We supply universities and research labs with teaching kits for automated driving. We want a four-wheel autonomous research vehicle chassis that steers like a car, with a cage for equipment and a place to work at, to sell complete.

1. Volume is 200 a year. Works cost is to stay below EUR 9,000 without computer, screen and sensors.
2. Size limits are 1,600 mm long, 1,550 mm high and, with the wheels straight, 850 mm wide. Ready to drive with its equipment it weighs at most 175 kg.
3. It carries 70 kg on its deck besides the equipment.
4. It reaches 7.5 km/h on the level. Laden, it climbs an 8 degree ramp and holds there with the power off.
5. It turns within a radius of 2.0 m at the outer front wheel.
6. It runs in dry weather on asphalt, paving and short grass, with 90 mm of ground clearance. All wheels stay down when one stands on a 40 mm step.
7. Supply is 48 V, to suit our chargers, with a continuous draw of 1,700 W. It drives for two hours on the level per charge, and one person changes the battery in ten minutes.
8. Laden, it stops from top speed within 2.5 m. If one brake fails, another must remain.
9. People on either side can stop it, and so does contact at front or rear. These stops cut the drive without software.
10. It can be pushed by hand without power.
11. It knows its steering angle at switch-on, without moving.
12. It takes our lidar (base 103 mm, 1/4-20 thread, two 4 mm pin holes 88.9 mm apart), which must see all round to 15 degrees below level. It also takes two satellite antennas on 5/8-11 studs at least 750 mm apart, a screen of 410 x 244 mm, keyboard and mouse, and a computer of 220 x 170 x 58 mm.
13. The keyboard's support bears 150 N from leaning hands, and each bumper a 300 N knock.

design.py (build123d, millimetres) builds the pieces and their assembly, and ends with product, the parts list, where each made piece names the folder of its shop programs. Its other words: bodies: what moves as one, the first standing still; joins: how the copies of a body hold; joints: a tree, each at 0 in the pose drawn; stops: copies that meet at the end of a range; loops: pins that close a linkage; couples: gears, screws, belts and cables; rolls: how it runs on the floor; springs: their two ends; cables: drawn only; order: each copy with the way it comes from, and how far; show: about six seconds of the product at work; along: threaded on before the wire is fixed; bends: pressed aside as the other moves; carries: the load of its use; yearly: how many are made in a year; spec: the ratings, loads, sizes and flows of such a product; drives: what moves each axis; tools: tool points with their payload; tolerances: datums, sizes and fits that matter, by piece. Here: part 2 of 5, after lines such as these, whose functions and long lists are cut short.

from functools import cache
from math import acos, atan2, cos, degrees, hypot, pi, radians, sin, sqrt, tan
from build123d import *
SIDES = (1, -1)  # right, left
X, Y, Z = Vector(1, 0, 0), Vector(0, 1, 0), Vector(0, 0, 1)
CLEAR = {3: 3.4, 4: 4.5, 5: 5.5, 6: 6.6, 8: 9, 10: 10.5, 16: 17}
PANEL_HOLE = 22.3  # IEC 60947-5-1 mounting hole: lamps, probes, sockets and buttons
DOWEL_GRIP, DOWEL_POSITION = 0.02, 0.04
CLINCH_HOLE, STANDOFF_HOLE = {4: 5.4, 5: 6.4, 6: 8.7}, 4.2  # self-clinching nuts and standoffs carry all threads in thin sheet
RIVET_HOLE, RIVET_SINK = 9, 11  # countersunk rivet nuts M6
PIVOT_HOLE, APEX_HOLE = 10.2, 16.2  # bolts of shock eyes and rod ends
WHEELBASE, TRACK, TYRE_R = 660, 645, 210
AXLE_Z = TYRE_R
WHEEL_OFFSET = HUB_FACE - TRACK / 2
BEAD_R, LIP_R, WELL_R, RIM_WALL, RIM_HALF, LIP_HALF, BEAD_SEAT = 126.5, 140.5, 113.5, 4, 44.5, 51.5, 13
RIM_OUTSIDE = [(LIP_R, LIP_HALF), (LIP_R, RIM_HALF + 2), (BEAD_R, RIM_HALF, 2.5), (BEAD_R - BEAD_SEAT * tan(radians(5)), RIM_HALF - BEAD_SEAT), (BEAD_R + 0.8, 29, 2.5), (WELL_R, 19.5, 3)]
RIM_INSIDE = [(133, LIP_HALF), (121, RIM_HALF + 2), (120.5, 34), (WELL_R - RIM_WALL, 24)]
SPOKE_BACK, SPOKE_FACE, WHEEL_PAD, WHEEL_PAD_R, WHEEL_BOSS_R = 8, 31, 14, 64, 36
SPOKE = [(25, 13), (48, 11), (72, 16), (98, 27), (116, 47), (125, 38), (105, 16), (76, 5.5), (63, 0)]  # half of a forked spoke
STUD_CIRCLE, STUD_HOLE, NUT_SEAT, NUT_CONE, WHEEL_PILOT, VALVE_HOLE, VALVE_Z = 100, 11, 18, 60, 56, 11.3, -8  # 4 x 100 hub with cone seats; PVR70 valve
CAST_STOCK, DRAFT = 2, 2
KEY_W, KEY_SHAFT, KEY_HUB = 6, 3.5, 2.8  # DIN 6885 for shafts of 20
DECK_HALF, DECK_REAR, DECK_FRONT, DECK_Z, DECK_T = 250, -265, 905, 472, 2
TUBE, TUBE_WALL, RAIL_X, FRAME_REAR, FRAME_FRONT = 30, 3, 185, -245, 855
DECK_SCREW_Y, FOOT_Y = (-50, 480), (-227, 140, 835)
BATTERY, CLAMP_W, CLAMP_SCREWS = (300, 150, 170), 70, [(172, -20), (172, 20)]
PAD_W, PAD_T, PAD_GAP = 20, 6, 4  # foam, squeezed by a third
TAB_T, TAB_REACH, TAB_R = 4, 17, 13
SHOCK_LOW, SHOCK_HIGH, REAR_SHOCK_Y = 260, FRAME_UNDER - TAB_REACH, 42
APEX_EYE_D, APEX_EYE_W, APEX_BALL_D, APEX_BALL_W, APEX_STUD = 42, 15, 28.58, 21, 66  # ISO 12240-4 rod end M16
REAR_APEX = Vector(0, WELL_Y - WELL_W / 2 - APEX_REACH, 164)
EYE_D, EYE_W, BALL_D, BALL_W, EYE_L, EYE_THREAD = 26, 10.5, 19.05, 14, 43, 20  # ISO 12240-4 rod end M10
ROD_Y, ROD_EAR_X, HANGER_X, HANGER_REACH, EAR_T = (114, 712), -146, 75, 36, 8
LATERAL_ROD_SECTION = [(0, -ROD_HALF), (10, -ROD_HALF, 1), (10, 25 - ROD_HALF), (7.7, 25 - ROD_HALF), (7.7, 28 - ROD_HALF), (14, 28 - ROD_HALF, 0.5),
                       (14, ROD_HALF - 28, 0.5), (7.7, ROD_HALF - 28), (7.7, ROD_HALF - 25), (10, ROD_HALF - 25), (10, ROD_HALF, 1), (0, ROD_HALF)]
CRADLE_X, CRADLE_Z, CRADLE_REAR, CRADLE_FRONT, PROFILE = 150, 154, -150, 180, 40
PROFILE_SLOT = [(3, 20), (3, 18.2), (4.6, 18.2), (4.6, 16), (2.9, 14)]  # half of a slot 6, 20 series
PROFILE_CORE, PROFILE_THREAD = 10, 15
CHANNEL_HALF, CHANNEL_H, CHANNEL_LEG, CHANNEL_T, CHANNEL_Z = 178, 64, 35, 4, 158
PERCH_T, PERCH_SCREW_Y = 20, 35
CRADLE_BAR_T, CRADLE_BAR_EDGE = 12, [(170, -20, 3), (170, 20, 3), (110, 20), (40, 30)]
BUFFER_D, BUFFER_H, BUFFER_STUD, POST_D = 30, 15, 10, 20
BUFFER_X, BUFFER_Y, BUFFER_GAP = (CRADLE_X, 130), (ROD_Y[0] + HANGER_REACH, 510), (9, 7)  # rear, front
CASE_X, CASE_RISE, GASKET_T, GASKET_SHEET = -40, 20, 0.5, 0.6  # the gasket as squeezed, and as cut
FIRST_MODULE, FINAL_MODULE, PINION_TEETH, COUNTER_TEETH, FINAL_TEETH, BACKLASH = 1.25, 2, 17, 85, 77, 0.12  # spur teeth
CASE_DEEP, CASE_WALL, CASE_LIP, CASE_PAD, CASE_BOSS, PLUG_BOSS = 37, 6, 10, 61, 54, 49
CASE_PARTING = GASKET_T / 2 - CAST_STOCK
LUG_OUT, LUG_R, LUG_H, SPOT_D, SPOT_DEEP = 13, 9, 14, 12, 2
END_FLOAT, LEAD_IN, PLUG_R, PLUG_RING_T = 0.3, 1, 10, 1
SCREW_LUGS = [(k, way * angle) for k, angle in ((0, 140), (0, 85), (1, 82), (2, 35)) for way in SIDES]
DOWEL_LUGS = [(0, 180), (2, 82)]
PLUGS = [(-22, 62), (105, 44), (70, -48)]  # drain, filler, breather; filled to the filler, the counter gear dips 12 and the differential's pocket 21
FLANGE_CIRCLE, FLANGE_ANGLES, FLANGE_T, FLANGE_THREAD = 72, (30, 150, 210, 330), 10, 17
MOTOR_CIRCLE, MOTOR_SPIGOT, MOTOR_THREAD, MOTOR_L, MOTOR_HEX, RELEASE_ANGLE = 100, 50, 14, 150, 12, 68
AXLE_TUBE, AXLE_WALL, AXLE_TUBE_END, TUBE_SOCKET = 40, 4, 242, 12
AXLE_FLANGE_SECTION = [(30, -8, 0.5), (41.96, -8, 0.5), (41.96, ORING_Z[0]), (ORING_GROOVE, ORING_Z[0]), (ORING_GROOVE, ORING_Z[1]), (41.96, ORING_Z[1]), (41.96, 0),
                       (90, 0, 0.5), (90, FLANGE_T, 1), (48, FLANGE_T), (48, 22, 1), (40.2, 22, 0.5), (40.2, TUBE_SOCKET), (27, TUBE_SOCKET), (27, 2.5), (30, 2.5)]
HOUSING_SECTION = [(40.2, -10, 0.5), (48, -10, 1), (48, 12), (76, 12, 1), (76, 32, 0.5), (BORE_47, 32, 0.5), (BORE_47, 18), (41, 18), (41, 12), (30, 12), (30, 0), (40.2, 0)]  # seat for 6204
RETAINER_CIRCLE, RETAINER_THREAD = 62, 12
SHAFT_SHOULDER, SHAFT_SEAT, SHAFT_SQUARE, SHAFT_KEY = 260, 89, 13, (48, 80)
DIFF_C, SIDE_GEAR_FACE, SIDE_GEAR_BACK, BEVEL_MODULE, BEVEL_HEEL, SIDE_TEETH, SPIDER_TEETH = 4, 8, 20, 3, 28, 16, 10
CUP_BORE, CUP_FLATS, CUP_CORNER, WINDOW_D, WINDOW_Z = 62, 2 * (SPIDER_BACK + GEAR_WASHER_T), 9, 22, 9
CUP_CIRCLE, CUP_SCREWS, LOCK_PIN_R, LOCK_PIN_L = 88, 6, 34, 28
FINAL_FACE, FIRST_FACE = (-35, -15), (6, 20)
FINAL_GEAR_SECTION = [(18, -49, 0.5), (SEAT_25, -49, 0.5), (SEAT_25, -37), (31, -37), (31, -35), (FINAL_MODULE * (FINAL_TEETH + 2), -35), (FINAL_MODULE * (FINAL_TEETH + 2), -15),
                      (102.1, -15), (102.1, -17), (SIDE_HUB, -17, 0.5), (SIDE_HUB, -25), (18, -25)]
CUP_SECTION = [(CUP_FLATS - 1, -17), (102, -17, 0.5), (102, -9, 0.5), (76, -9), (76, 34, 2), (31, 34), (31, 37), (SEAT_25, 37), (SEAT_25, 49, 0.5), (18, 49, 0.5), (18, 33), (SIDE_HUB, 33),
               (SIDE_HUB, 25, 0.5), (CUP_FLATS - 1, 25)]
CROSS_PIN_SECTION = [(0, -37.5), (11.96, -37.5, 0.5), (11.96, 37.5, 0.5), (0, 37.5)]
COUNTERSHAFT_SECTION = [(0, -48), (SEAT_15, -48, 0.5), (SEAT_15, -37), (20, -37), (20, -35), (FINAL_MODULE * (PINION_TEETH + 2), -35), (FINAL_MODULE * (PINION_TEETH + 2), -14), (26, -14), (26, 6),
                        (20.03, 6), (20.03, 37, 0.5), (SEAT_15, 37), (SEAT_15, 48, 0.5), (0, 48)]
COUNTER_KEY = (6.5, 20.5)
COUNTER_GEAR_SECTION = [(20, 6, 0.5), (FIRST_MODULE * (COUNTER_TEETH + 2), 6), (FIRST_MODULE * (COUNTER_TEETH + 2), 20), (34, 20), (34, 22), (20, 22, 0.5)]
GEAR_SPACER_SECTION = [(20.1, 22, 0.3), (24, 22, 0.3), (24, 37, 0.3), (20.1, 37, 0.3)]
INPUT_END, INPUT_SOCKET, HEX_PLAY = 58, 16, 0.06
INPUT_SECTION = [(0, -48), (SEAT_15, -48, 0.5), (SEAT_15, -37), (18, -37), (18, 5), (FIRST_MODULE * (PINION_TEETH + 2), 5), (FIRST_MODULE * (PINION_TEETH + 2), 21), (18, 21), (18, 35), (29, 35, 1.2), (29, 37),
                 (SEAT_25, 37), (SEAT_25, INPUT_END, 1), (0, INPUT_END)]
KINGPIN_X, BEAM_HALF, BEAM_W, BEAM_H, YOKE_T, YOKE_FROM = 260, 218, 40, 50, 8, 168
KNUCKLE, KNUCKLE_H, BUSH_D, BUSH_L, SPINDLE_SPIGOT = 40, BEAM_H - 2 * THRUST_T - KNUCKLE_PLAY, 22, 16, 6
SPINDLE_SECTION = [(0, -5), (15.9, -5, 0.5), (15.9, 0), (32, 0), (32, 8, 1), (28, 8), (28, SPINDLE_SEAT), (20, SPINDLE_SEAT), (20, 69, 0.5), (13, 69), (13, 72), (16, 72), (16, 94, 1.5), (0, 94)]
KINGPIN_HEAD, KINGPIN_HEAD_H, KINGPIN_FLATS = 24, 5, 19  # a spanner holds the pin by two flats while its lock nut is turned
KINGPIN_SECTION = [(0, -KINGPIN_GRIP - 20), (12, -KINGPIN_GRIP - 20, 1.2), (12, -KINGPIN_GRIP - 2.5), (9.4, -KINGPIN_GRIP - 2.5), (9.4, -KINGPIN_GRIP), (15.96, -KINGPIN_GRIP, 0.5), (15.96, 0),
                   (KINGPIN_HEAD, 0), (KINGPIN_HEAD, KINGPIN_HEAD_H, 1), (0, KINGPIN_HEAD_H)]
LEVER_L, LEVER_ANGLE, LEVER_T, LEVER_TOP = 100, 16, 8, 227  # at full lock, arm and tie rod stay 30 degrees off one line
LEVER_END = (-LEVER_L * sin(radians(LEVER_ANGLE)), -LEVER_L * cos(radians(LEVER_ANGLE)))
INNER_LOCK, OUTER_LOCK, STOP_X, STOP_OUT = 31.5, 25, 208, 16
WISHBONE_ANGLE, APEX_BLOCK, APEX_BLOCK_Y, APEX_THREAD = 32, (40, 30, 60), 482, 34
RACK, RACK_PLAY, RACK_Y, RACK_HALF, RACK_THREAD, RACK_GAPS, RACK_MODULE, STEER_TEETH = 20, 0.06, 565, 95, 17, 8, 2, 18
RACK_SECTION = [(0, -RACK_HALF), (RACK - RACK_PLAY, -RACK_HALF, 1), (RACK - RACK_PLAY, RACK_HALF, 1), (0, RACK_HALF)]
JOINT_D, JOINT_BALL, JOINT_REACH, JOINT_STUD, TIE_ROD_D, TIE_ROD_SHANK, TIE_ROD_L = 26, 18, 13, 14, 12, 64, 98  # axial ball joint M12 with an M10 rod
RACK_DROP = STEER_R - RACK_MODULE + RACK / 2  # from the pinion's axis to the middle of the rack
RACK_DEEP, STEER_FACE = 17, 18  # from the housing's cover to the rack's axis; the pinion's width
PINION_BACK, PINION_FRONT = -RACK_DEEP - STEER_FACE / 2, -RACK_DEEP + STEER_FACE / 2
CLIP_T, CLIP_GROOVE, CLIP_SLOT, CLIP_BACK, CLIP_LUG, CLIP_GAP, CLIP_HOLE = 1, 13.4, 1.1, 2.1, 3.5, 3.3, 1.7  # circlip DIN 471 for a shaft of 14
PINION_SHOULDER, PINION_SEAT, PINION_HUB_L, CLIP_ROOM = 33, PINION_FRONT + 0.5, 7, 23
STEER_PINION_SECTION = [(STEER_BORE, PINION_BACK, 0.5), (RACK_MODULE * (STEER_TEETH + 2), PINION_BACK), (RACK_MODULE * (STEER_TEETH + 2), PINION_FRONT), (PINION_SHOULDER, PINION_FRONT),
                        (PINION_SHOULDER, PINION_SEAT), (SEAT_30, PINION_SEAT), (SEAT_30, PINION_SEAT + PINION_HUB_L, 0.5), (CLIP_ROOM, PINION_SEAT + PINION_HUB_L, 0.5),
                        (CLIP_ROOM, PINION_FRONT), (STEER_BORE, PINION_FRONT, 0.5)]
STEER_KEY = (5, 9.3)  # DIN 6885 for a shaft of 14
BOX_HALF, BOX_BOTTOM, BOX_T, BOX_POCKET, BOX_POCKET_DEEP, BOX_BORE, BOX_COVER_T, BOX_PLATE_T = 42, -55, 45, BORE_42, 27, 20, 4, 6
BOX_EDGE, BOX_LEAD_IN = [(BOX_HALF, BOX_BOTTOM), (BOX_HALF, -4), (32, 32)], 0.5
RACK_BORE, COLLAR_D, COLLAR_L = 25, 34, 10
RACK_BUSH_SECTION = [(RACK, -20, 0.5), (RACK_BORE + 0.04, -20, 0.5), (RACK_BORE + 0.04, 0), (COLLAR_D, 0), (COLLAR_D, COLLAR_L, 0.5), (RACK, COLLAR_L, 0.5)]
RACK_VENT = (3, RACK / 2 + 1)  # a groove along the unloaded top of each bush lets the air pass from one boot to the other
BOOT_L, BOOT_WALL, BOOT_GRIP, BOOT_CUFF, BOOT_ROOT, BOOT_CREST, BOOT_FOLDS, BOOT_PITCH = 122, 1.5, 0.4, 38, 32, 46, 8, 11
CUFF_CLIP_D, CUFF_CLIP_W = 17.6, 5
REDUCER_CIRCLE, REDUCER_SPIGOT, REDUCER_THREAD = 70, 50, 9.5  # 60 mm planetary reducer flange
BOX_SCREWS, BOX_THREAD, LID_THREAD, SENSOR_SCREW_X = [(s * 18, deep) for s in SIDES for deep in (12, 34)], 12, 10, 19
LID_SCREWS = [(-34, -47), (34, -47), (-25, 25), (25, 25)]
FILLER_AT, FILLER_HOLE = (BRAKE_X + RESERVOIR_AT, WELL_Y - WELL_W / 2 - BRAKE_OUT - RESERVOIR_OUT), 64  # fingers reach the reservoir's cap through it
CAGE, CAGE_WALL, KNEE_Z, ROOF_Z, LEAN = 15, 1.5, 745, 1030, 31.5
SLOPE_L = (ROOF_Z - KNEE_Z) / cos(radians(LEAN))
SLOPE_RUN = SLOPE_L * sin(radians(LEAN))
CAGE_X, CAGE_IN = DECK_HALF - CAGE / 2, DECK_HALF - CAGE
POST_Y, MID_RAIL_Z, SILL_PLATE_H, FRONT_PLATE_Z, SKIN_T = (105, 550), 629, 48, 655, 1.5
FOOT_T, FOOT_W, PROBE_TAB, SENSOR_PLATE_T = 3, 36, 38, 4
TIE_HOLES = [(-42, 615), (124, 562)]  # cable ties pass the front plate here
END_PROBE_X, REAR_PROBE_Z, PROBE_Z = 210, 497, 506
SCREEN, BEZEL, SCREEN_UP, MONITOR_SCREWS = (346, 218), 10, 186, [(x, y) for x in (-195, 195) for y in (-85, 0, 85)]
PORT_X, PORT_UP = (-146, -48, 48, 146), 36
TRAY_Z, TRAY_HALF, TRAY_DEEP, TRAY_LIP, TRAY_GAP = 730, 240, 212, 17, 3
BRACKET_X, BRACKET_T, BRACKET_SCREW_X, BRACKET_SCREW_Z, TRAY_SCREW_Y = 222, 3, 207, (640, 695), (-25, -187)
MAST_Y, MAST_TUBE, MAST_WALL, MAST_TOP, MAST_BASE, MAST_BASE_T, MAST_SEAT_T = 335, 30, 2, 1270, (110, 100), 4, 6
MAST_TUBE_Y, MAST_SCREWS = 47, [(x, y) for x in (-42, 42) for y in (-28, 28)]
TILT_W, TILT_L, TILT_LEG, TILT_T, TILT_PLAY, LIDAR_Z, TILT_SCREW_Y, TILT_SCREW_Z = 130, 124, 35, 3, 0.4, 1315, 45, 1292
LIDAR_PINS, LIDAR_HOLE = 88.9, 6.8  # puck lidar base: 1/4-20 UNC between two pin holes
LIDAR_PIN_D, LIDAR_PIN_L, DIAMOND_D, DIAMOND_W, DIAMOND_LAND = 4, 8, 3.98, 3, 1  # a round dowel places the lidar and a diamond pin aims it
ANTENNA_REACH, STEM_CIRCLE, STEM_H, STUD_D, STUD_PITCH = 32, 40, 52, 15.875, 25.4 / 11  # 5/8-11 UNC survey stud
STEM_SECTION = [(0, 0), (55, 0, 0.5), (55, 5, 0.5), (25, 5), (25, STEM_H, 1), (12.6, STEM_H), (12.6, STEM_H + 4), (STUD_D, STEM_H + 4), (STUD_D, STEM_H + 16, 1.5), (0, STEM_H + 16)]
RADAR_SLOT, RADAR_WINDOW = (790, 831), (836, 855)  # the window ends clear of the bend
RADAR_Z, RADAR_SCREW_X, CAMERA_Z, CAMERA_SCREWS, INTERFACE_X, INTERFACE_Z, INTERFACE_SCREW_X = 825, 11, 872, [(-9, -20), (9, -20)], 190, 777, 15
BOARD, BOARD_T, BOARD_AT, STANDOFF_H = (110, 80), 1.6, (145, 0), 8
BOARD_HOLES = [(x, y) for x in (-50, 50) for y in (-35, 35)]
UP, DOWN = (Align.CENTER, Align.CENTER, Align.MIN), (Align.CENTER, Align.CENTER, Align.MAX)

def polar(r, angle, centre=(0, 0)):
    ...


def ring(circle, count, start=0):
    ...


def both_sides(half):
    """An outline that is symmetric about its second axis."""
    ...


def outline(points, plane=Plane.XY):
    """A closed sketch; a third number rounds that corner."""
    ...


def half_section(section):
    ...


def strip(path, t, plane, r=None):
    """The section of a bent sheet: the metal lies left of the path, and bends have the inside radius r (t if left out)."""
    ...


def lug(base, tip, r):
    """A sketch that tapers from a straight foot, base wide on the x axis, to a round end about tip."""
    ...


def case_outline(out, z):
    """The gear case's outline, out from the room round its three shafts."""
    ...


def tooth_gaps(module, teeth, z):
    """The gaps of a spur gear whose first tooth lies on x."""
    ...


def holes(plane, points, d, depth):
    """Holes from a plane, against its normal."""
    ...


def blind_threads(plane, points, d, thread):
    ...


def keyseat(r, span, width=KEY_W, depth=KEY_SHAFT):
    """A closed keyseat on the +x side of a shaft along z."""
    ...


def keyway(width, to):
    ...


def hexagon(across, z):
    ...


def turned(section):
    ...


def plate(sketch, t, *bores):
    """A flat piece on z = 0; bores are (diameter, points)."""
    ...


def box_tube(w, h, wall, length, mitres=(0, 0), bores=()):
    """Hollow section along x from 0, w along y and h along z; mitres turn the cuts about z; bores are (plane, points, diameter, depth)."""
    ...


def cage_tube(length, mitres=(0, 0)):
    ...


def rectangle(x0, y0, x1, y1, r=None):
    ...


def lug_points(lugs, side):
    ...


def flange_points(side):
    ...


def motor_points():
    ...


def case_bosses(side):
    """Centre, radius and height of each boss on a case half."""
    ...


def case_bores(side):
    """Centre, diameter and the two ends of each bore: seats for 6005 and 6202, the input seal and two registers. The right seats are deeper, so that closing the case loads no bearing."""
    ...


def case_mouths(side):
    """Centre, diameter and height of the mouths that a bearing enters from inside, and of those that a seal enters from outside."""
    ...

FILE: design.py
def case_room():
    """What the core leaves."""
    with BuildPart() as room:
        extrude(case_outline(0, CASE_PARTING), CASE_DEEP - CASE_PARTING, taper=DRAFT)
        fillet(room.faces().sort_by(Axis.Z)[-1].edges(), 3)
    return room.part


def case_half(side, raw):
    """Sand-cast; z = 0 is the middle of the gasket, x runs from the differential to the motor. raw gives the casting."""
    joint, slope, low, room = GASKET_T / 2, tan(radians(DRAFT)), CASE_PARTING, case_room()
    with BuildPart() as part:
        extrude(case_outline(CASE_WALL, low), CASE_DEEP + CASE_WALL - low, taper=DRAFT)
        fillet(part.faces().sort_by(Axis.Z)[-1].edges(), 4)
        extrude(case_outline(CASE_LIP, low), 7 - low, taper=DRAFT)
        with BuildSketch(Plane.XY.offset(low)):
            with Locations([Pos(*p) * Rot(0, 0, side * angle) for p, (_, angle) in zip(lug_points(SCREW_LUGS + DOWEL_LUGS, side), SCREW_LUGS + DOWEL_LUGS)]):
                SlotCenterPoint((-6, 0), (0, 0), 2 * LUG_R + 1)
        extrude(amount=LUG_H - low, taper=DRAFT)
        for centre, r, top in case_bosses(side):
            rise = top + CAST_STOCK * (top != CASE_BOSS) - low
            with Locations((*centre, low)):
                Cone(r + rise * slope, r, rise, align=UP)
        add(room, mode=Mode.SUBTRACT)
        if not raw:
            with Locations((0, 0, joint)):
                Box(600, 300, CASE_PAD - joint, align=UP, mode=Mode.INTERSECT)
            for u, d, start, end in case_bores(side):
                holes(Plane.XY.offset(end), [(u, 0)], d, end - start)
            for way, mouths in zip(SIDES, case_mouths(side)):
                for u, d, z in mouths:
                    with Locations(Plane((u, 0, z), z_dir=Z * way)):
                        Cone(d / 2 + LEAD_IN, d / 2, LEAD_IN, align=UP, mode=Mode.SUBTRACT)
            holes(Plane.XY.offset(LUG_H), lug_points(SCREW_LUGS, side), CLEAR[6] if side > 0 else 6, LUG_H)
            holes(Plane.XY.offset(LUG_H), lug_points(DOWEL_LUGS, side), 6 + side * DOWEL_GRIP, LUG_H)
            blind_threads(Plane.XY.offset(CASE_PAD), flange_points(side), 8, FLANGE_THREAD)
            if side > 0:
                blind_threads(Plane.XY.offset(CASE_PAD), motor_points(), 6, MOTOR_THREAD)
                holes(Plane.XY.offset(LUG_H), lug_points(SCREW_LUGS, side), SPOT_D, SPOT_DEEP)
            else:
                holes(Plane.XY.offset(PLUG_BOSS + CAST_STOCK), [(u, -v) for u, v in PLUGS], 2 * PLUG_R + 2, CAST_STOCK)
                holes(Plane.XY.offset(PLUG_BOSS), [(u, -v) for u, v in PLUGS], 10, PLUG_BOSS - CASE_DEEP)  # M10 x 1
    return part.part


def make_right_case_half(raw=False):
    return case_half(1, raw)


def make_left_case_half(raw=False):
    return case_half(-1, raw)


def make_case_gasket():
    with BuildPart() as part:
        with BuildSketch():
            add(case_outline(CASE_LIP, 0))
            with Locations(lug_points(SCREW_LUGS + DOWEL_LUGS, 1)):
                Circle(LUG_R)
                Circle(CLEAR[6] / 2, mode=Mode.SUBTRACT)
            add(case_outline(0, 0), mode=Mode.SUBTRACT)
        extrude(amount=GASKET_SHEET)
    return part.part


def make_final_gear():
    with BuildPart() as part:
        revolve(half_section(FINAL_GEAR_SECTION), Axis.Z)
        extrude(tooth_gaps(FINAL_MODULE, FINAL_TEETH, FINAL_FACE[0]), FINAL_FACE[1] - FINAL_FACE[0], mode=Mode.SUBTRACT)
        holes(Plane.XY.offset(FINAL_FACE[1]), ring(CUP_CIRCLE, CUP_SCREWS, 30), 6, FINAL_FACE[1] - FINAL_FACE[0])
    return part.part


def cup_pocket():
    """The room for the four bevel gears; the spiders' washers bear on its flats."""
    with BuildSketch(Plane.XY.offset(CUP_SECTION[0][1])) as pocket:
        Circle(CUP_BORE / 2)
        Rectangle(CUP_FLATS, 2 * CUP_BORE, mode=Mode.INTERSECT)
        fillet(pocket.vertices(), CUP_CORNER)
    return pocket.sketch


def make_differential_cup():
    mouth, floor = CUP_SECTION[0][1], CUP_SECTION[-1][1]
    with BuildPart() as part:
        revolve(half_section(CUP_SECTION), Axis.Z)
        extrude(cup_pocket(), floor - mouth, Z, mode=Mode.SUBTRACT)
        holes(Plane.XY.offset(CUP_SECTION[2][1]), ring(CUP_CIRCLE, CUP_SCREWS, 30), CLEAR[6], 8)
        holes(Plane.YZ.offset(40), [(0, DIFF_C)], 12, 80)
        holes(Plane.XZ.offset(40), [(0, WINDOW_Z)], WINDOW_D, 80)  # the oil comes in through these two windows
        holes(Plane((0, 0, mouth), X, -Z), [(LOCK_PIN_R, 0)], 4.1, LOCK_PIN_L + 1)
    return part.part


def make_cross_pin():
    with BuildPart() as part:
        revolve(half_section(CROSS_PIN_SECTION), Axis.Z)
        holes(Plane.YZ.offset(7), [(0, LOCK_PIN_R)], 4.1, 14)
    return part.part


def make_countershaft():
    with BuildPart() as part:
        revolve(half_section(COUNTERSHAFT_SECTION), Axis.Z)
        extrude(tooth_gaps(FINAL_MODULE, PINION_TEETH, FINAL_FACE[0]), FINAL_FACE[1] - FINAL_FACE[0] + 1, mode=Mode.SUBTRACT)
        keyseat(10, COUNTER_KEY)
    return part.part


def make_counter_gear():
    with BuildPart() as part:
        revolve(half_section(COUNTER_GEAR_SECTION), Axis.Z)
        extrude(tooth_gaps(FIRST_MODULE, COUNTER_TEETH, FIRST_FACE[0]), FIRST_FACE[1] - FIRST_FACE[0], mode=Mode.SUBTRACT)
        keyway(KEY_W, 10 + KEY_HUB)
    return part.part


def make_gear_spacer():
    return turned(GEAR_SPACER_SECTION)


def make_input_shaft():
    with BuildPart() as part:
        revolve(half_section(INPUT_SECTION), Axis.Z)
        extrude(tooth_gaps(FIRST_MODULE, PINION_TEETH, FIRST_FACE[0] - 1), FIRST_FACE[1] - FIRST_FACE[0] + 2, mode=Mode.SUBTRACT)
        holes(Plane.XY.offset(INPUT_END), [(0, 0)], MOTOR_HEX, INPUT_SOCKET + 2)
        extrude(hexagon(MOTOR_HEX + HEX_PLAY, INPUT_END), -INPUT_SOCKET, mode=Mode.SUBTRACT)
    return part.part


def pad_x(side):
    """How far out the gear case's pad lies on that side."""
    return CASE_PAD + side * CASE_X


def make_axle_flange():
    with BuildPart() as part:
        revolve(half_section(AXLE_FLANGE_SECTION), Axis.Z)
        holes(Plane.XY.offset(FLANGE_T), [polar(FLANGE_CIRCLE / 2, angle) for angle in FLANGE_ANGLES], CLEAR[8], FLANGE_T)
    return part.part


def axle_tube_length(side):
    return AXLE_TUBE_END - pad_x(side) - TUBE_SOCKET


def axle_tube(side):
    with BuildPart() as part:
        with BuildSketch():
            Circle(AXLE_TUBE / 2)
            Circle(AXLE_TUBE / 2 - AXLE_WALL, mode=Mode.SUBTRACT)
        extrude(amount=axle_tube_length(side))
    return part.part


def make_right_axle_tube():
    return axle_tube(1)


def make_left_axle_tube():
    return axle_tube(-1)


def make_bearing_housing():
    with BuildPart() as part:
        revolve(half_section(HOUSING_SECTION), Axis.Z)
        blind_threads(Plane.XY.offset(HOUSING_SECTION[4][1]), ring(RETAINER_CIRCLE, 4, 45), 6, RETAINER_THREAD)
    return part.part


def half_shaft_section(side):
    """From the shoulder of the outer bearing; the inner end carries the square for the side gear."""
    tip, neck = side * (CASE_X + DIFF_C) + SIDE_GEAR_FACE - SHAFT_SHOULDER, pad_x(side) + 5 - SHAFT_SHOULDER
    return [(0, tip), (17, tip, 0.8), (17, neck), (25, neck, 2), (25, 0), (20, 0), (20, SHAFT_SEAT, 0.5), (13, SHAFT_SEAT), (13, SHAFT_SEAT + 3),
            (16, SHAFT_SEAT + 3), (16, SHAFT_SEAT + 25, 1.5), (0, SHAFT_SEAT + 25)]


def half_shaft(side):
    section = half_shaft_section(side)
    with BuildPart() as part:
        revolve(half_section(section), Axis.Z)
        with BuildSketch(Plane.XY.offset(section[0][1])):
            Circle(10)
            Rectangle(SHAFT_SQUARE, SHAFT_SQUARE, mode=Mode.SUBTRACT)
        extrude(amount=SIDE_GEAR_BACK - SIDE_GEAR_FACE, mode=Mode.SUBTRACT)
        keyseat(10, SHAFT_KEY)
    return part.part


def make_right_half_shaft():
    return half_shaft(1)


def make_left_half_shaft():
    return half_shaft(-1)


def make_perch():
    """Saddle between axle tube and cradle rail, about the axle's middle."""
    base = CRADLE_Z + PROFILE / 2 - AXLE_Z
    with BuildPart() as part:
        with BuildSketch():
            add(outline(both_sides([(PERCH_SCREW_Y + 11, base), (PERCH_SCREW_Y + 11, base + 10), (24, base + 10, 3), (22, -8)])))
            Circle(AXLE_TUBE / 2 + 0.05, mode=Mode.SUBTRACT)
        extrude(amount=PERCH_T)
        holes(Plane.XZ.offset(-base), [(s * PERCH_SCREW_Y, PERCH_T / 2) for s in SIDES], 8, 10)
    return part.part


def make_axle_tab():
    """Lower shock tab of the rear axle, about the axle's middle, pointing along y."""
    eye = (0, hypot(REAR_SHOCK_Y, SHOCK_LOW - AXLE_Z))
    with BuildPart() as part:
        with BuildSketch():
            add(lug(AXLE_TUBE + 8, eye, TAB_R))
            Circle(AXLE_TUBE / 2 + 0.05, mode=Mode.SUBTRACT)
        extrude(amount=TAB_T)
        holes(Plane.XY.offset(TAB_T), [eye], PIVOT_HOLE, TAB_T)
    return part.part


def rod_ear(reach):
    return plate(lug(42, (0, reach), 14), EAR_T, (PIVOT_HOLE, [(0, reach)]))


def make_rear_rod_ear():
    return rod_ear(ROD_Y[0] - AXLE_TUBE / 2)


def make_front_rod_ear():
    return rod_ear(ROD_Y[1] - WHEELBASE - BEAM_W / 2)


def make_lateral_rod():
    return turned(LATERAL_ROD_SECTION)


def profile_outlines():
    """Outside and hollow of the slotted 40 x 40 profile."""
    slot = [*PROFILE_SLOT, *[(-u, v) for u, v in reversed(PROFILE_SLOT)]]
    side = [(PROFILE / 2, PROFILE / 2), *[(u + c, v) for c in (PROFILE_CORE, -PROFILE_CORE) for u, v in slot]]
    all_round = lambda part: [p for u_v in (part, [(-v, u) for u, v in part], [(-u, -v) for u, v in part], [(v, -u) for u, v in part]) for p in u_v]
    return all_round(side), all_round([(5.5, 5.5), (3, 11.5), (-3, 11.5)])


CRADLE_L = CRADLE_FRONT - CRADLE_REAR - CHANNEL_T - CRADLE_BAR_T
PROFILE_CORES = [(u, v) for u in (-PROFILE_CORE, PROFILE_CORE) for v in (-PROFILE_CORE, PROFILE_CORE)]
PERCH_HOLES = [(s * PERCH_SCREW_Y - CRADLE_REAR - CHANNEL_T, 0) for s in SIDES]


def make_cradle_rail():
    outside, hollow = profile_outlines()
    with BuildPart() as part:
        extrude(outline(outside, Plane.YZ), CRADLE_L, X)
        extrude(outline(hollow, Plane.YZ), CRADLE_L, X, mode=Mode.SUBTRACT)
        for end in (Plane((0, 0, 0), Y, -X), Plane.YZ.offset(CRADLE_L)):
            blind_threads(end, PROFILE_CORES, 5, PROFILE_THREAD)
        holes(Plane.XY.offset(PROFILE / 2), PERCH_HOLES, CLEAR[8], PROFILE)
    return part.part


CRADLE_SCREWS = [(s * CRADLE_X + u, v) for s in SIDES for u, v in PROFILE_CORES]


def make_cradle_channel():
    """The web's outer face on y = 0, the legs toward +y."""
    half = CHANNEL_H / 2
    with BuildPart() as part:
        extrude(strip([(CHANNEL_LEG, half), (0, half), (0, -half), (CHANNEL_LEG, -half)], CHANNEL_T, Plane.YZ), CHANNEL_HALF, both=True)
        with Locations((0, 0, half - 2.5 * CHANNEL_T)):
            Box(220, 4 * CHANNEL_LEG, half, align=UP, mode=Mode.SUBTRACT)  # room for the gear case
        holes(Plane.XZ, [(x, v + CRADLE_Z - CHANNEL_Z) for x, v in CRADLE_SCREWS], CLEAR[5], CHANNEL_T)
    return part.part


def make_cradle_bar():
    """It brings drive and braking force from the cradle's rails to the ball."""
    return plate(outline(both_sides(CRADLE_BAR_EDGE)), CRADLE_BAR_T, (CLEAR[5], CRADLE_SCREWS), (CLEAR[16], [(0, REAR_APEX.Z - CRADLE_Z)]))


# ---------------------------------------------------------------- front axle and steering

STOP_Z = LEVER_TOP - LEVER_T / 2
WISHBONE_Y = APEX_BLOCK_Y + APEX_BLOCK[2] / 2
WISHBONE_L = (WHEELBASE + BEAM_W / 2 - WISHBONE_Y) / cos(radians(WISHBONE_ANGLE))
BUFFER_ARM_X = APEX_BLOCK[0] / 2 + (BUFFER_Y[1] - WISHBONE_Y) * tan(radians(WISHBONE_ANGLE)) + TUBE / 2 / cos(radians(WISHBONE_ANGLE))


def make_front_beam():
    stops = [(BEAM_HALF + s * STOP_X, STOP_Z - AXLE_Z) for s in SIDES]
    return box_tube(BEAM_W, BEAM_H, TUBE_WALL, 2 * BEAM_HALF, bores=[(Plane.XZ.offset(BEAM_W / 2), stops, 6, TUBE_WALL)])


def make_yoke_plate():
    return plate(lug(BEAM_W, (0, KINGPIN_X - YOKE_FROM), BEAM_W / 2), YOKE_T, (16, [(0, KINGPIN_X - YOKE_FROM)]))


def make_wishbone_arm():
    return box_tube(TUBE, TUBE, TUBE_WALL, WISHBONE_L, (90 - WISHBONE_ANGLE, -WISHBONE_ANGLE))


def make_buffer_arm():
    return box_tube(TUBE, TUBE, TUBE_WALL, BUFFER_X[1] + BUFFER_D / 2 + 3 - BUFFER_ARM_X, (WISHBONE_ANGLE, 0))


def make_apex_block():
    with BuildPart() as part:
        Box(*APEX_BLOCK, align=DOWN)
        blind_threads(Plane.XY, [(0, 0)], 16, APEX_THREAD)
    return part.part


def make_knuckle_block():
    with BuildPart() as part:
        Box(KNUCKLE, KNUCKLE, KNUCKLE_H)
        holes(Plane.XY.offset(KNUCKLE_H / 2), [(0, 0)], BUSH_D, KNUCKLE_H)
        holes(Plane.YZ.offset(KNUCKLE / 2), [(0, 0)], 16, SPINDLE_SPIGOT)
    return part.part


def make_spindle():
    return turned(SPINDLE_SECTION)


def make_steering_arm():
    """About the kingpin of the right knuckle."""
    back = -KNUCKLE / 2
    with BuildPart() as part:
        with BuildSketch():
            add(outline([(16, back), (-16, back), (-16, -48, 20), polar(14, 152, LEVER_END), polar(14, -38, LEVER_END), (16, -48, 30)]))
            with Locations(LEVER_END):
                Circle(14)
        extrude(amount=LEVER_T)
        holes(Plane.XY.offset(LEVER_T), [LEVER_END], PIVOT_HOLE, LEVER_T)
    return part.part


def make_kingpin():
    with BuildPart() as part:
        revolve(half_section(KINGPIN_SECTION), Axis.Z)
        with BuildSketch():
            Circle(KINGPIN_HEAD / 2)
            Rectangle(KINGPIN_HEAD, KINGPIN_FLATS, mode=Mode.SUBTRACT)
        extrude(amount=KINGPIN_HEAD_H, mode=Mode.SUBTRACT)
    return part.part


def make_rack():
    """Along z, its teeth toward +x."""
    depth, flank = 2.25 * RACK_MODULE, tan(radians(20))
    mouth = (pi * RACK_MODULE + BACKLASH) / 4 + RACK_MODULE * flank
    with BuildPart() as part:
        revolve(half_section(RACK_SECTION), Axis.Z)
        with BuildSketch(Plane.ZX):
            with Locations([(k * pi * RACK_MODULE, RACK / 2) for k in range(-RACK_GAPS, RACK_GAPS + 1)]):
                Polygon((-mouth, 0), (depth * flank - mouth, -depth), (mouth - depth * flank, -depth), (mouth, 0), align=None)
        extrude(amount=RACK, both=True, mode=Mode.SUBTRACT)
        for s in SIDES:
            blind_threads(Plane((0, 0, s * RACK_HALF), X, Z * s), [(0, 0)], 12, RACK_THREAD)
    return part.part

def make_rack_bush():
    """Its collar carries the boot and stops the rack."""
    with BuildPart() as part:
        revolve(half_section(RACK_BUSH_SECTION), Axis.Z)
        keyway(*RACK_VENT)
    return part.part


def make_steering_pinion():
    with BuildPart() as part:
        revolve(half_section(STEER_PINION_SECTION), Axis.Z)
        extrude(tooth_gaps(RACK_MODULE, STEER_TEETH, PINION_BACK), PINION_SEAT - PINION_BACK, mode=Mode.SUBTRACT)
        keyway(*STEER_KEY)
    return part.part


def make_rack_housing():
    """About the pinion's axis; the open side is z = 0, and the rack runs along x."""
    front = Plane((0, 0, -BOX_T), X, -Z)
    with BuildPart() as part:
        extrude(outline(both_sides(BOX_EDGE)), BOX_T, -Z)
        holes(Plane.YZ.offset(BOX_HALF), [(-RACK_DROP, -RACK_DEEP)], RACK_BORE, 2 * BOX_HALF)
        holes(Plane.XY, [(0, 0)], BOX_POCKET, BOX_POCKET_DEEP)
        Cone(BOX_POCKET / 2, BOX_POCKET / 2 + BOX_LEAD_IN, BOX_LEAD_IN, align=DOWN, mode=Mode.SUBTRACT)
        holes(Plane.XY, [(0, 0)], BOX_BORE, BOX_T)
        blind_threads(Plane.XY, LID_SCREWS, 4, LID_THREAD)
        holes(front, [(0, 0)], REDUCER_SPIGOT, 3.5)
        blind_threads(front, ring(REDUCER_CIRCLE, 4, 45), 5, REDUCER_THREAD)
        blind_threads(Plane.XZ.offset(-BOX_BOTTOM), [(x, -deep) for x, deep in BOX_SCREWS], 6, BOX_THREAD)
    return part.part


def make_rack_cover():
    return plate(outline(both_sides(BOX_EDGE)), BOX_COVER_T, (CLEAR[4], LID_SCREWS), (15, [(0, 0)]), (3, [(s * SENSOR_SCREW_X, 0) for s in SIDES]))


def make_rack_plate():
    """From the beam's rear face."""
    seat = RACK_Y - RACK_DEEP - WHEELBASE + BEAM_W / 2
    edge = both_sides([(52, 0), (BOX_HALF, seat + BOX_T), (BOX_HALF, seat, 5)])
    return plate(outline(edge), BOX_PLATE_T, (CLEAR[6], [(x, seat + deep) for x, deep in BOX_SCREWS]))


# ---------------------------------------------------------------- cage, console and mast

KNEE_MITRE, ROOF_MITRE = LEAN / 2, (90 - LEAN) / 2
KNEE_CUT, ROOF_CUT = (CAGE / 2 * tan(radians(m)) for m in (KNEE_MITRE, ROOF_MITRE))


def make_corner_post():
    return cage_tube(KNEE_Z - DECK_Z - KNEE_CUT, (0, -KNEE_MITRE))


def make_slope_tube():
    return cage_tube(SLOPE_L - KNEE_CUT - ROOF_CUT, (KNEE_MITRE, -ROOF_MITRE))


def make_roof_rail():
    return cage_tube(DECK_FRONT - DECK_REAR - 2 * SLOPE_RUN - 2 * ROOF_CUT, (ROOF_MITRE, -ROOF_MITRE))


def make_long_post():
    return cage_tube(ROOF_Z - CAGE - DECK_Z)


def make_short_post():
    return cage_tube(ROOF_Z - 2 * CAGE - DECK_Z)


def make_sill():
    return cage_tube(DECK_FRONT - POST_Y[0] - 2 * CAGE)


def make_mid_rail():
    return cage_tube(POST_Y[0] - DECK_REAR - CAGE)


def make_cage_cross_tube():
    return cage_tube(2 * CAGE_IN)


def make_mast_seat():
    w, l = MAST_BASE
    return plate(rectangle(-w / 2, -l / 2, w / 2, l / 2, 5), MAST_SEAT_T, (5, MAST_SCREWS), (12, [(0, 0)]))


def make_cage_foot():
    """From the inner face of the cage's side."""
    reach = CAGE_IN - RAIL_X
    return plate(outline(both_sides([(FOOT_W / 2, 0), (FOOT_W / 2, reach + 14, 6)])), FOOT_T, (CLEAR[6], [(0, reach)]))


def make_corner_foot():
    reach, back = CAGE_IN - RAIL_X, DECK_REAR + SKIN_T - FOOT_Y[0]
    return plate(outline([(back, 0), (FOOT_W / 2, 0), (FOOT_W / 2, reach + 14, 6), (back, reach + 14)]), FOOT_T, (CLEAR[6], [(0, reach)]))


def make_sill_plate():
    with BuildPart() as part:
        with BuildSketch():
            add(rectangle(-CAGE_IN, 0, CAGE_IN, SILL_PLATE_H))
            add(outline(both_sides([(175, 0), (155, 10)])), mode=Mode.SUBTRACT)  # cable slit
        extrude(amount=SKIN_T)
        holes(Plane.XY.offset(SKIN_T), [(s * END_PROBE_X, REAR_PROBE_Z - DECK_Z) for s in SIDES], PANEL_HOLE, SKIN_T)
    return part.part


def make_front_plate():
    """Its outer face on y = 0, its lower edge on z = 0."""
    high = FRONT_PLATE_Z - DECK_Z - CAGE
    with BuildPart() as part:
        extrude(strip([(0, 0), (0, high), (-CAGE, high)], SKIN_T, Plane.YZ), CAGE_IN, both=True)
        holes(Plane.XZ.offset(SKIN_T), [(s * END_PROBE_X, PROBE_Z - DECK_Z - CAGE) for s in SIDES], PANEL_HOLE, SKIN_T)
        holes(Plane.XZ.offset(SKIN_T), [(x, z - DECK_Z - CAGE) for x, z in TIE_HOLES], 6, SKIN_T)
    return part.part


def make_console():
    with BuildPart() as part:
        with BuildSketch():
            add(rectangle(-CAGE_IN, 1, CAGE_IN, SLOPE_L - 1))
            with Locations((0, SCREEN_UP)):
                RectangleRounded(*SCREEN, 2, mode=Mode.SUBTRACT)
        extrude(amount=-SKIN_T)
        holes(Plane.XY, [(x, SCREEN_UP + y) for x, y in MONITOR_SCREWS], CLEAR[4], SKIN_T)
        holes(Plane.XY, [(x, PORT_UP) for x in PORT_X], PANEL_HOLE, SKIN_T)
    return part.part


def make_probe_tab():
    middle = PROBE_Z - DECK_Z - CAGE
    return plate(outline([(0, 0), (PROBE_TAB, 0), (PROBE_TAB, PROBE_TAB, 14), (0, PROBE_TAB)]), SKIN_T, (PANEL_HOLE, [(middle, middle)]))


def make_tray_tab():
    """From the corner between post and knee tube."""
    top = KNEE_Z - CAGE
    return plate(outline([(0, 0), (46, 0), (46, top - 612, 6), (0, top - 612)]), FOOT_T, (CLINCH_HOLE[5], [(CAGE_IN - BRACKET_SCREW_X, top - z) for z in BRACKET_SCREW_Z]))


def tray_bracket(side):
    """The web's outer face on x = 0, the back on y = 0, the top on z = 0."""
    t, bend, wide, low = BRACKET_T, 2 * BRACKET_T, 26, 625 - TRAY_Z
    inset = BRACKET_SCREW_X - BRACKET_X
    with BuildPart() as part:
        web = [(-bend, -bend), (-200, -bend), (-200, -15), (-50, -19, 10), (-22, -42, 10), (-22, low, 4), (-bend, low)]
        extrude(outline(web, Plane.YZ), t, -X)
        extrude(strip([(0, -bend - 1), (0, 0), (-wide, 0)], t, Plane.XZ.offset(10)), 190, -Y)
        extrude(strip([(0, -bend - 1), (0, 0), (-wide, 0)], t, Plane.XY.offset(-10)), low + 10)
        holes(Plane.XY, [(inset, y) for y in TRAY_SCREW_Y], CLEAR[4], t)
        holes(Plane.XZ.offset(t), [(inset, z - TRAY_Z + SKIN_T) for z in BRACKET_SCREW_Z], CLEAR[5], t)
        if side < 0:
            mirror(about=Plane.YZ, mode=Mode.REPLACE)
    return part.part


def make_right_tray_bracket():
    return tray_bracket(1)


def make_left_tray_bracket():
    return tray_bracket(-1)


def make_tray():
    """From the cage's rear face, its top on z = 0."""
    t, bend, rear = SKIN_T, 2 * SKIN_T, -TRAY_GAP - TRAY_DEEP
    with BuildPart() as part:
        extrude(strip([(TRAY_HALF, -TRAY_LIP), (TRAY_HALF, 0), (-TRAY_HALF, 0), (-TRAY_HALF, -TRAY_LIP)], t, Plane.XZ.offset(TRAY_GAP)), TRAY_DEEP - bend, -Y)
        extrude(strip([(-TRAY_GAP, 0), (rear, 0), (rear, -TRAY_LIP)], t, Plane.YZ), TRAY_HALF - bend, both=True)
        holes(Plane.XY, [(s * BRACKET_SCREW_X, y) for s in SIDES for y in TRAY_SCREW_Y], CLEAR[4], t)
    return part.part


def make_radar_bracket():
    """Its front face on y = 0; the camera stands on its top, z = 0."""
    with BuildPart() as part:
        extrude(strip([(0, KNEE_Z - CAGE - CAMERA_Z), (0, 0), (-36, 0)], SENSOR_PLATE_T, Plane.YZ), 25, both=True)
        with BuildSketch(Plane.XZ):
            with Locations([(s * RADAR_SCREW_X, sum(RADAR_SLOT) / 2 - CAMERA_Z) for s in SIDES]):
                SlotOverall(RADAR_SLOT[1] - RADAR_SLOT[0], CLEAR[5], rotation=90)
            with Locations((0, sum(RADAR_WINDOW) / 2 - CAMERA_Z)):
                RectangleRounded(30, RADAR_WINDOW[1] - RADAR_WINDOW[0], 2)
        extrude(amount=SENSOR_PLATE_T, mode=Mode.SUBTRACT)
        holes(Plane.XY, CAMERA_SCREWS, CLEAR[3], SENSOR_PLATE_T)
    return part.part


def make_interface_tab():
    edge = both_sides([(25, KNEE_Z - CAGE - INTERFACE_Z), (25, 12, 5)])
    return plate(outline(edge), FOOT_T, (CLEAR[4], [(s * INTERFACE_SCREW_X, 0) for s in SIDES]))


def make_antenna_plate():
    return plate(outline(both_sides([(30, -ANTENNA_REACH - 5), (30, 30, 22)])), SENSOR_PLATE_T, (4, ring(STEM_CIRCLE, 3, 90)))


def make_antenna_stem():
    with BuildPart() as part:
        revolve(half_section(STEM_SECTION), Axis.Z)
        holes(Plane.XY.offset(STEM_SECTION[2][1]), ring(STEM_CIRCLE, 3, 90), CLEAR[4], STEM_SECTION[2][1])
    return part.part


def make_mast_base():
    w, l = MAST_BASE
    return plate(rectangle(-w / 2, -l / 2, w / 2, l / 2, 5), MAST_BASE_T, (CLEAR[5], MAST_SCREWS), (12, [(0, 0)]))


def make_mast():
    return box_tube(MAST_TUBE, MAST_TUBE, MAST_WALL, MAST_TOP - ROOF_Z - MAST_SEAT_T - MAST_BASE_T)


def make_mast_gusset():
    return plate(outline([(0, 0), (30, 0), (30, 5), (5, 52), (0, 52)]), TILT_T)


def make_mast_head():
    half = TILT_W / 2 - TILT_T - TILT_PLAY
    with BuildPart() as part:
        extrude(strip([(-half, TILT_LEG), (-half, 0), (half, 0), (half, TILT_LEG)], TILT_T, Plane.XZ), TILT_L / 2, both=True)
        holes(Plane.YZ.offset(half), [(s * TILT_SCREW_Y, TILT_SCREW_Z - MAST_TOP) for s in SIDES], CLINCH_HOLE[5], 2 * half)
    return part.part


def make_lidar_bracket():
    """It pivots on its rear screws; the front ones clamp in slots."""
    half, low = TILT_W / 2, TILT_SCREW_Z - LIDAR_Z
    with BuildPart() as part:
        extrude(strip([(half, -TILT_LEG), (half, 0), (-half, 0), (-half, -TILT_LEG)], TILT_T, Plane.XZ), TILT_L / 2, both=True)
        holes(Plane.YZ.offset(half), [(-TILT_SCREW_Y, low)], CLEAR[5], TILT_W)
        with BuildSketch(Plane.YZ):
            with Locations((TILT_SCREW_Y, low)):
                SlotOverall(12, 6, rotation=90)
        extrude(amount=half, both=True, mode=Mode.SUBTRACT)
        holes(Plane.XY, [(0, 0)], LIDAR_HOLE, TILT_T)
        holes(Plane.XY, ring(LIDAR_PINS, 2, 90), LIDAR_PIN_D - DOWEL_GRIP, TILT_T)
    return part.part


def make_controller_board():
    return plate(rectangle(-BOARD[0] / 2, -BOARD[1] / 2, BOARD[0] / 2, BOARD[1] / 2), BOARD_T, (3.2, BOARD_HOLES))


# ---------------------------------------------------------------- standard parts

HEAD = {3: (5.5, 2.5), 4: (7, 3), 5: (8.5, 4), 6: (10, 5), 8: (13, 6), 10: (16, 8)}  # ISO 4762: head and key
BUTTON = {3: (5.7, 1.65, 2), 4: (7.6, 2.2, 2.5), 5: (9.5, 2.75, 3), 6: (10.5, 3.3, 4), 8: (14, 4.4, 5)}  # ISO 7380: head, height and key
FLATS = {4: 7, 6: 10, 10: 16, 12: 18, 16: 24, 22: 27}
CLINCH_BODY = {4: (7.9, 2), 5: (8.7, 2), 6: (11, 4)}  # self-clinching nuts: across and high
LOCK_NUT = {4: (3.2, 5), 10: (8.4, 11.4), 12: (10.8, 14.4), 16: (14.8, 19.6)}  # ISO 10511: hexagon and whole height
WASHER = {12: (13, 24, 2.5), 16: (17, 30, 3)}  # ISO 7089
BEARING = {6204: (20, 28.6, 47, 14), 6005: (25, 32, 47, 12), 6202: (15, 21.4, 35, 11), 6806: (30, 34.2, 42, PINION_HUB_L)}  # bore, inner ring, outside, width


@cache
def socket_screw(d, length):
    with BuildPart() as part:
        revolve(half_section([(0, -length), (d, -length, 0.4), (d, 0), (HEAD[d][0], 0), (HEAD[d][0], d, d / 10), (0, d)]), Axis.Z)
        extrude(hexagon(HEAD[d][1], d), -0.55 * d, mode=Mode.SUBTRACT)
    return part.part


@cache
def button_screw(d, length):
    head, high, key = BUTTON[d]
    with BuildPart() as part:
        revolve(half_section([(0, -length), (d, -length, 0.4), (d, 0), (head, 0), (head, 0.2 * high), (0.8 * head, 0.7 * high), (1.3 * key, high), (0, high)]), Axis.Z)
        extrude(hexagon(key, high), -0.6 * high, mode=Mode.SUBTRACT)
    return part.part


def hex_bolt(d, length):
    with BuildPart() as part:
        extrude(hexagon(FLATS[d], 0), 2 * d / 3)
        Cylinder(d / 2, length, align=DOWN)
    return part.part


@cache
def nut(d, high, collar=0):
    with BuildPart() as part:
        extrude(hexagon(FLATS[d], 0), high)
        if collar:
            Cylinder(0.47 * FLATS[d], collar, align=UP)
        holes(Plane.XY.offset(high + collar), [(0, 0)], d, high + collar)
    return part.part


def lock_nut(d):
    return nut(d, *LOCK_NUT[d])


NUT_TIP = -3 / tan(radians(NUT_CONE / 2))


def make_wheel_nut():
    """The rim of its cone is z = 0."""
    with BuildPart() as part:
        revolve(half_section([(0, NUT_TIP), (NUT_SEAT - 6, NUT_TIP), (NUT_SEAT, 0), (NUT_SEAT, 1), (15.2, 1), (15.2, 12.4), (0, 12.4)]), Axis.Z)
        extrude(hexagon(17, 1), 9)
        with Locations((0, 0, 12.4)):
            Sphere(7.6)
        holes(Plane.XY.offset(14), [(0, 0)], 10, 14 - NUT_TIP)
    return part.part


@cache
def sleeve(bore, outside, length):
    return turned([(bore, 0), (outside, 0), (outside, length), (bore, length)])


def pin(d, length):
    return turned([(0, 0), (d, 0, d / 10), (d, length, d / 10), (0, length)])


def make_diamond_pin():
    """Its round shank is pressed in; its head bears on two lands, toward +x and -x, and leaves room along y."""
    d, lead = LIDAR_PIN_D, LIDAR_PIN_D / 10
    with BuildPart() as part:
        revolve(half_section([(0, 0), (d, 0, lead), (d, TILT_T), (DIAMOND_D, TILT_T), (DIAMOND_D, LIDAR_PIN_L, lead), (0, LIDAR_PIN_L)]), Axis.Z)
        with BuildSketch(Plane.XY.offset(TILT_T)):
            Circle(d)
            add(outline(both_sides([(0, -DIAMOND_W / 2), (DIAMOND_D / 2, -DIAMOND_LAND / 2), (DIAMOND_D / 2 + 1, 0), (DIAMOND_D / 2, DIAMOND_LAND / 2), (0, DIAMOND_W / 2)])), mode=Mode.SUBTRACT)
        extrude(amount=LIDAR_PIN_L, mode=Mode.SUBTRACT)
    return part.part


def make_circlip():
    """As it sits in its groove; the ring thins toward its two lugs."""
    inner = CLIP_GROOVE / 2
    across = (CLIP_GAP + CLIP_LUG) / 2
    with BuildPart() as part:
        with BuildSketch():
            with Locations((0, 0.2 * CLIP_BACK)):
                Circle(inner + 0.8 * CLIP_BACK)
            with Locations([(s * across, -inner) for s in SIDES]):
                Rectangle(CLIP_LUG, 2 * CLIP_LUG)
            Circle(inner + CLIP_LUG, mode=Mode.INTERSECT)
            Circle(inner, mode=Mode.SUBTRACT)
            with Locations((0, -inner)):
                Rectangle(CLIP_GAP, 2 * inner, mode=Mode.SUBTRACT)
            with Locations([(s * across, -sqrt((inner + CLIP_LUG - CLIP_HOLE) ** 2 - across**2)) for s in SIDES]):
                Circle(CLIP_HOLE / 2, mode=Mode.SUBTRACT)
        extrude(amount=CLIP_T)
    return part.part


def inner_ring(size):
    return sleeve(BEARING[size][0], BEARING[size][1], BEARING[size][3])


def outer_ring(size):
    return sleeve(BEARING[size][1] + 0.06, BEARING[size][2], BEARING[size][3])


def lip_seal(d, outside):
    """The air side on z = 0."""
    return turned([(d + 3, 0), (outside, 0, 0.5), (outside, 7, 0.5), (outside - 3.5, 7), (outside - 3.5, 2), (d + 4, 2), (d + 5, 6.5), (d + 3, 6.5), (d, 5)])


def parallel_key(span):
    with BuildPart() as part:
        with BuildSketch():
            SlotOverall(span[1] - span[0], KEY_W)
        extrude(amount=KEY_W)
        chamfer(part.faces().sort_by(Axis.Z)[0].edges() + part.faces().sort_by(Axis.Z)[-1].edges(), 0.3)
    return part.part


def grommet(hole, bore, panel, outside):
    return turned([(bore, 2), (outside, 2, 0.8), (outside, 0), (hole, 0), (hole, -panel), (outside, -panel), (outside, -panel - 2, 0.8), (bore, -panel - 2)])


def make_filler_plug():
    """A blind grommet."""
    rim, bore, lip = FILLER_HOLE + 8, FILLER_HOLE - 8, 2.2
    return turned([(0, lip), (rim, lip, 0.8), (rim, 0), (FILLER_HOLE, 0), (FILLER_HOLE, -DECK_T), (rim, -DECK_T), (rim, -DECK_T - lip, 0.8), (bore, -DECK_T - lip), (bore, lip - 0.8), (0, lip - 0.8)])


@cache
def clinch_nut(d):
    body, high = CLINCH_BODY[d]
    return turned([(d, -0.9), (CLINCH_HOLE[d], -0.9), (CLINCH_HOLE[d], 0), (body, 0), (body, high), (d, high)])


def make_rivet_nut():
    """As sold, before its neck is folded"""
    return turned([(7.2, 0), (RIVET_SINK, 0), (RIVET_HOLE, (RIVET_HOLE - RIVET_SINK) / 2), (RIVET_HOLE, -14, 0.4), (6, -14), (6, -7.5), (7.2, -7.5)])


def make_o_ring(bore, cord=2):
    with BuildPart() as part:
        Torus((bore + cord) / 2, cord / 2)
    return part.part


def make_buffer():
    """Its stud along -z."""
    return turned([(0, -BUFFER_STUD), (8, -BUFFER_STUD, 0.6), (8, 0), (BUFFER_D, 0), (BUFFER_D, BUFFER_H, 2), (0, BUFFER_H)])


def make_battery_pad():
    return plate(rectangle(-PAD_W / 2, -CLAMP_W / 2, PAD_W / 2, CLAMP_W / 2), PAD_T)


def make_oil_plug():
    with BuildPart() as part:
        revolve(half_section([(0, -8), (10, -8, 0.6), (10, 0), (14, 0), (14, 3, 0.5), (0, 3)]), Axis.Z)
        extrude(hexagon(5, 3), -5, mode=Mode.SUBTRACT)
    return part.part


def make_breather():
    with BuildPart() as part:
        revolve(half_section([(3, -8), (10, -8, 0.6), (10, 0), (9, 0), (9, 7), (13, 7), (13, 12, 1.5), (0, 12), (0, 9), (3, 9)]), Axis.Z)
        extrude(hexagon(13, 0), 5)
    return part.part


def swivel_ball(d, width, bore, collar=0):
    """The ball of a rod end or shock eye, its bore along y."""
    with BuildPart() as part:
        Sphere(d / 2)
        Box(d, width, d, mode=Mode.INTERSECT)
        with Locations(Plane.XZ):
            if collar:
                Cylinder(collar / 2, width)
            Cylinder(bore / 2, width, mode=Mode.SUBTRACT)
    return part.part


def rod_eye(head, width):
    with Locations(Plane.XZ):
        Cylinder(head / 2, width)
    fillet(edges().filter_by(GeomType.CIRCLE), 0.15 * width)


def ball_race(head, width, ball):
    with Locations([Plane.XZ.offset(s * width / 2) for s in SIDES]):
        Cylinder(0.35 * ball + 0.15 * head, 0.1 * width, mode=Mode.SUBTRACT)
    Sphere(ball / 2 + 0.03, mode=Mode.SUBTRACT)


def make_rod_end():
    """The eye's axis along y, the tapped shank toward -z."""
    with BuildPart() as part:
        rod_eye(EYE_D, EYE_W)
        with Locations((0, 0, -EYE_L)):
            Cylinder(7.5, EYE_L - (BALL_D + EYE_D) / 4, align=UP)
        extrude(hexagon(17, -EYE_L), 6.5)
        holes(Plane.XY.offset(EYE_THREAD - EYE_L), [(0, 0)], 10, EYE_THREAD)
        ball_race(EYE_D, EYE_W, BALL_D)
    return part.part


def make_apex_end():
    neck = -(APEX_BALL_D + APEX_EYE_D) / 4
    with BuildPart() as part:
        rod_eye(APEX_EYE_D, APEX_EYE_W)
        revolve(half_section([(0, neck), (18.56, neck), (17.92, -23), (16, -26), (16, 2 - APEX_STUD), (13.2, -APEX_STUD), (0, -APEX_STUD)]), Axis.Z)
        ball_race(APEX_EYE_D, APEX_EYE_W, APEX_BALL_D)
    return part.part


def make_tie_rod_socket():
    """From the rack's end."""
    with BuildPart() as part:
        revolve(half_section([(0, -JOINT_STUD), (12, -JOINT_STUD, 1), (12, 0), (JOINT_D, 0, 0.5), (JOINT_D, JOINT_REACH + 7, 2), (16, JOINT_REACH + 7), (14, JOINT_REACH + 4), (0, JOINT_REACH + 4)]), Axis.Z)
        with Locations((0, 0, JOINT_REACH)):
            Sphere(JOINT_BALL / 2 + 0.03, mode=Mode.SUBTRACT)
        with Locations([(s * JOINT_D / 2, 0, 0) for s in SIDES]):
            Box(4, JOINT_D, 8, align=UP, mode=Mode.SUBTRACT)  # flats for a spanner of 22
    return part.part


def make_tie_rod():
    """From the middle of its ball."""
    with BuildPart() as part:
        Sphere(JOINT_BALL / 2)
        revolve(half_section([(0, 0), (10, 0), (10, 14), (TIE_ROD_D, 17), (TIE_ROD_D, TIE_ROD_SHANK, 0.5), (10, TIE_ROD_SHANK), (10, TIE_ROD_L, 0.6), (0, TIE_ROD_L)]), Axis.Z)
    return part.part


def make_rack_boot():
    """From the housing's end: a cuff on the bush's collar, the folds, and a cuff with its clip on the tie rod."""
    folds = [(BOOT_CREST if k % 2 else BOOT_ROOT, COLLAR_L + 4 + k * BOOT_PITCH / 2) for k in range(2 * BOOT_FOLDS + 1)]
    wide, narrow, neck = COLLAR_D - BOOT_GRIP, TIE_ROD_D - BOOT_GRIP, BOOT_L - 10
    start, end = ((neck + BOOT_L - s * CUFF_CLIP_W) / 2 for s in SIDES)
    clip = [(narrow + 5, start), (CUFF_CLIP_D, start), (CUFF_CLIP_D, end), (narrow + 5, end)]
    outside = [(BOOT_CUFF, 0), (BOOT_CUFF, COLLAR_L + 1), *folds, (narrow + 5, neck), *clip, (narrow + 5, BOOT_L)]
    inside = [(wide, 0), (wide, COLLAR_L + 1), *[(d - 2 * BOOT_WALL, z) for d, z in folds], (narrow, neck), (narrow, BOOT_L)]
    return turned(outside + inside[::-1])


# ---------------------------------------------------------------- bought units


def spoke_outline(inset, z):
    face = outline([*SPOKE, *[(x, -y) for x, y in reversed(SPOKE) if y]], Plane.XY.offset(z)).face()
    return Face(face.outer_wire().offset_2d(-inset, kind=Kind.INTERSECTION)) if inset else face


def across_rim(half):
    """From the outer flange to the inner, as radius and height over the mounting face."""
    return [(r, way * w - WHEEL_OFFSET, *rounded) for way in SIDES for r, w, *rounded in half[::way]]


def make_wheel():
    """The mounting face is z = 0."""
    contour = across_rim(RIM_OUTSIDE)
    centre = [(0, 0), (WHEEL_PAD_R - 1, 0), (WHEEL_PAD_R, SPOKE_BACK), (WHEEL_PAD_R - 1, WHEEL_PAD), (WHEEL_BOSS_R + 1, WHEEL_PAD, 2), (WHEEL_BOSS_R, SPOKE_FACE), (0, SPOKE_FACE)]
    with BuildPart() as spoke:
        loft([spoke_outline(0, SPOKE_BACK), spoke_outline((SPOKE_FACE - SPOKE_BACK) * tan(radians(DRAFT)), SPOKE_FACE)], ruled=True)
    with BuildPart() as part:
        revolve(outline([*across_rim(RIM_INSIDE), contour[-1], contour[0]], Plane.XZ), Axis.Z)
        revolve(outline(centre, Plane.XZ), Axis.Z)
        with PolarLocations(0, 4, 45):
            add(spoke.part)
        revolve(outline([*contour, (LIP_R + 10, contour[-1][1]), (LIP_R + 10, contour[0][1])], Plane.XZ), Axis.Z, mode=Mode.SUBTRACT)
        holes(Plane.XY.offset(SPOKE_FACE), [(0, 0)], WHEEL_PILOT, SPOKE_FACE)
        with Locations([(*p, WHEEL_PAD) for p in ring(STUD_CIRCLE, 4)]):
            CounterSinkHole(STUD_HOLE / 2, NUT_SEAT / 2, WHEEL_PAD, NUT_CONE)
        holes(Plane((0, WELL_R, VALVE_Z), z_dir=Y), [(0, 0)], VALVE_HOLE, 2 * RIM_WALL)
    return part.part
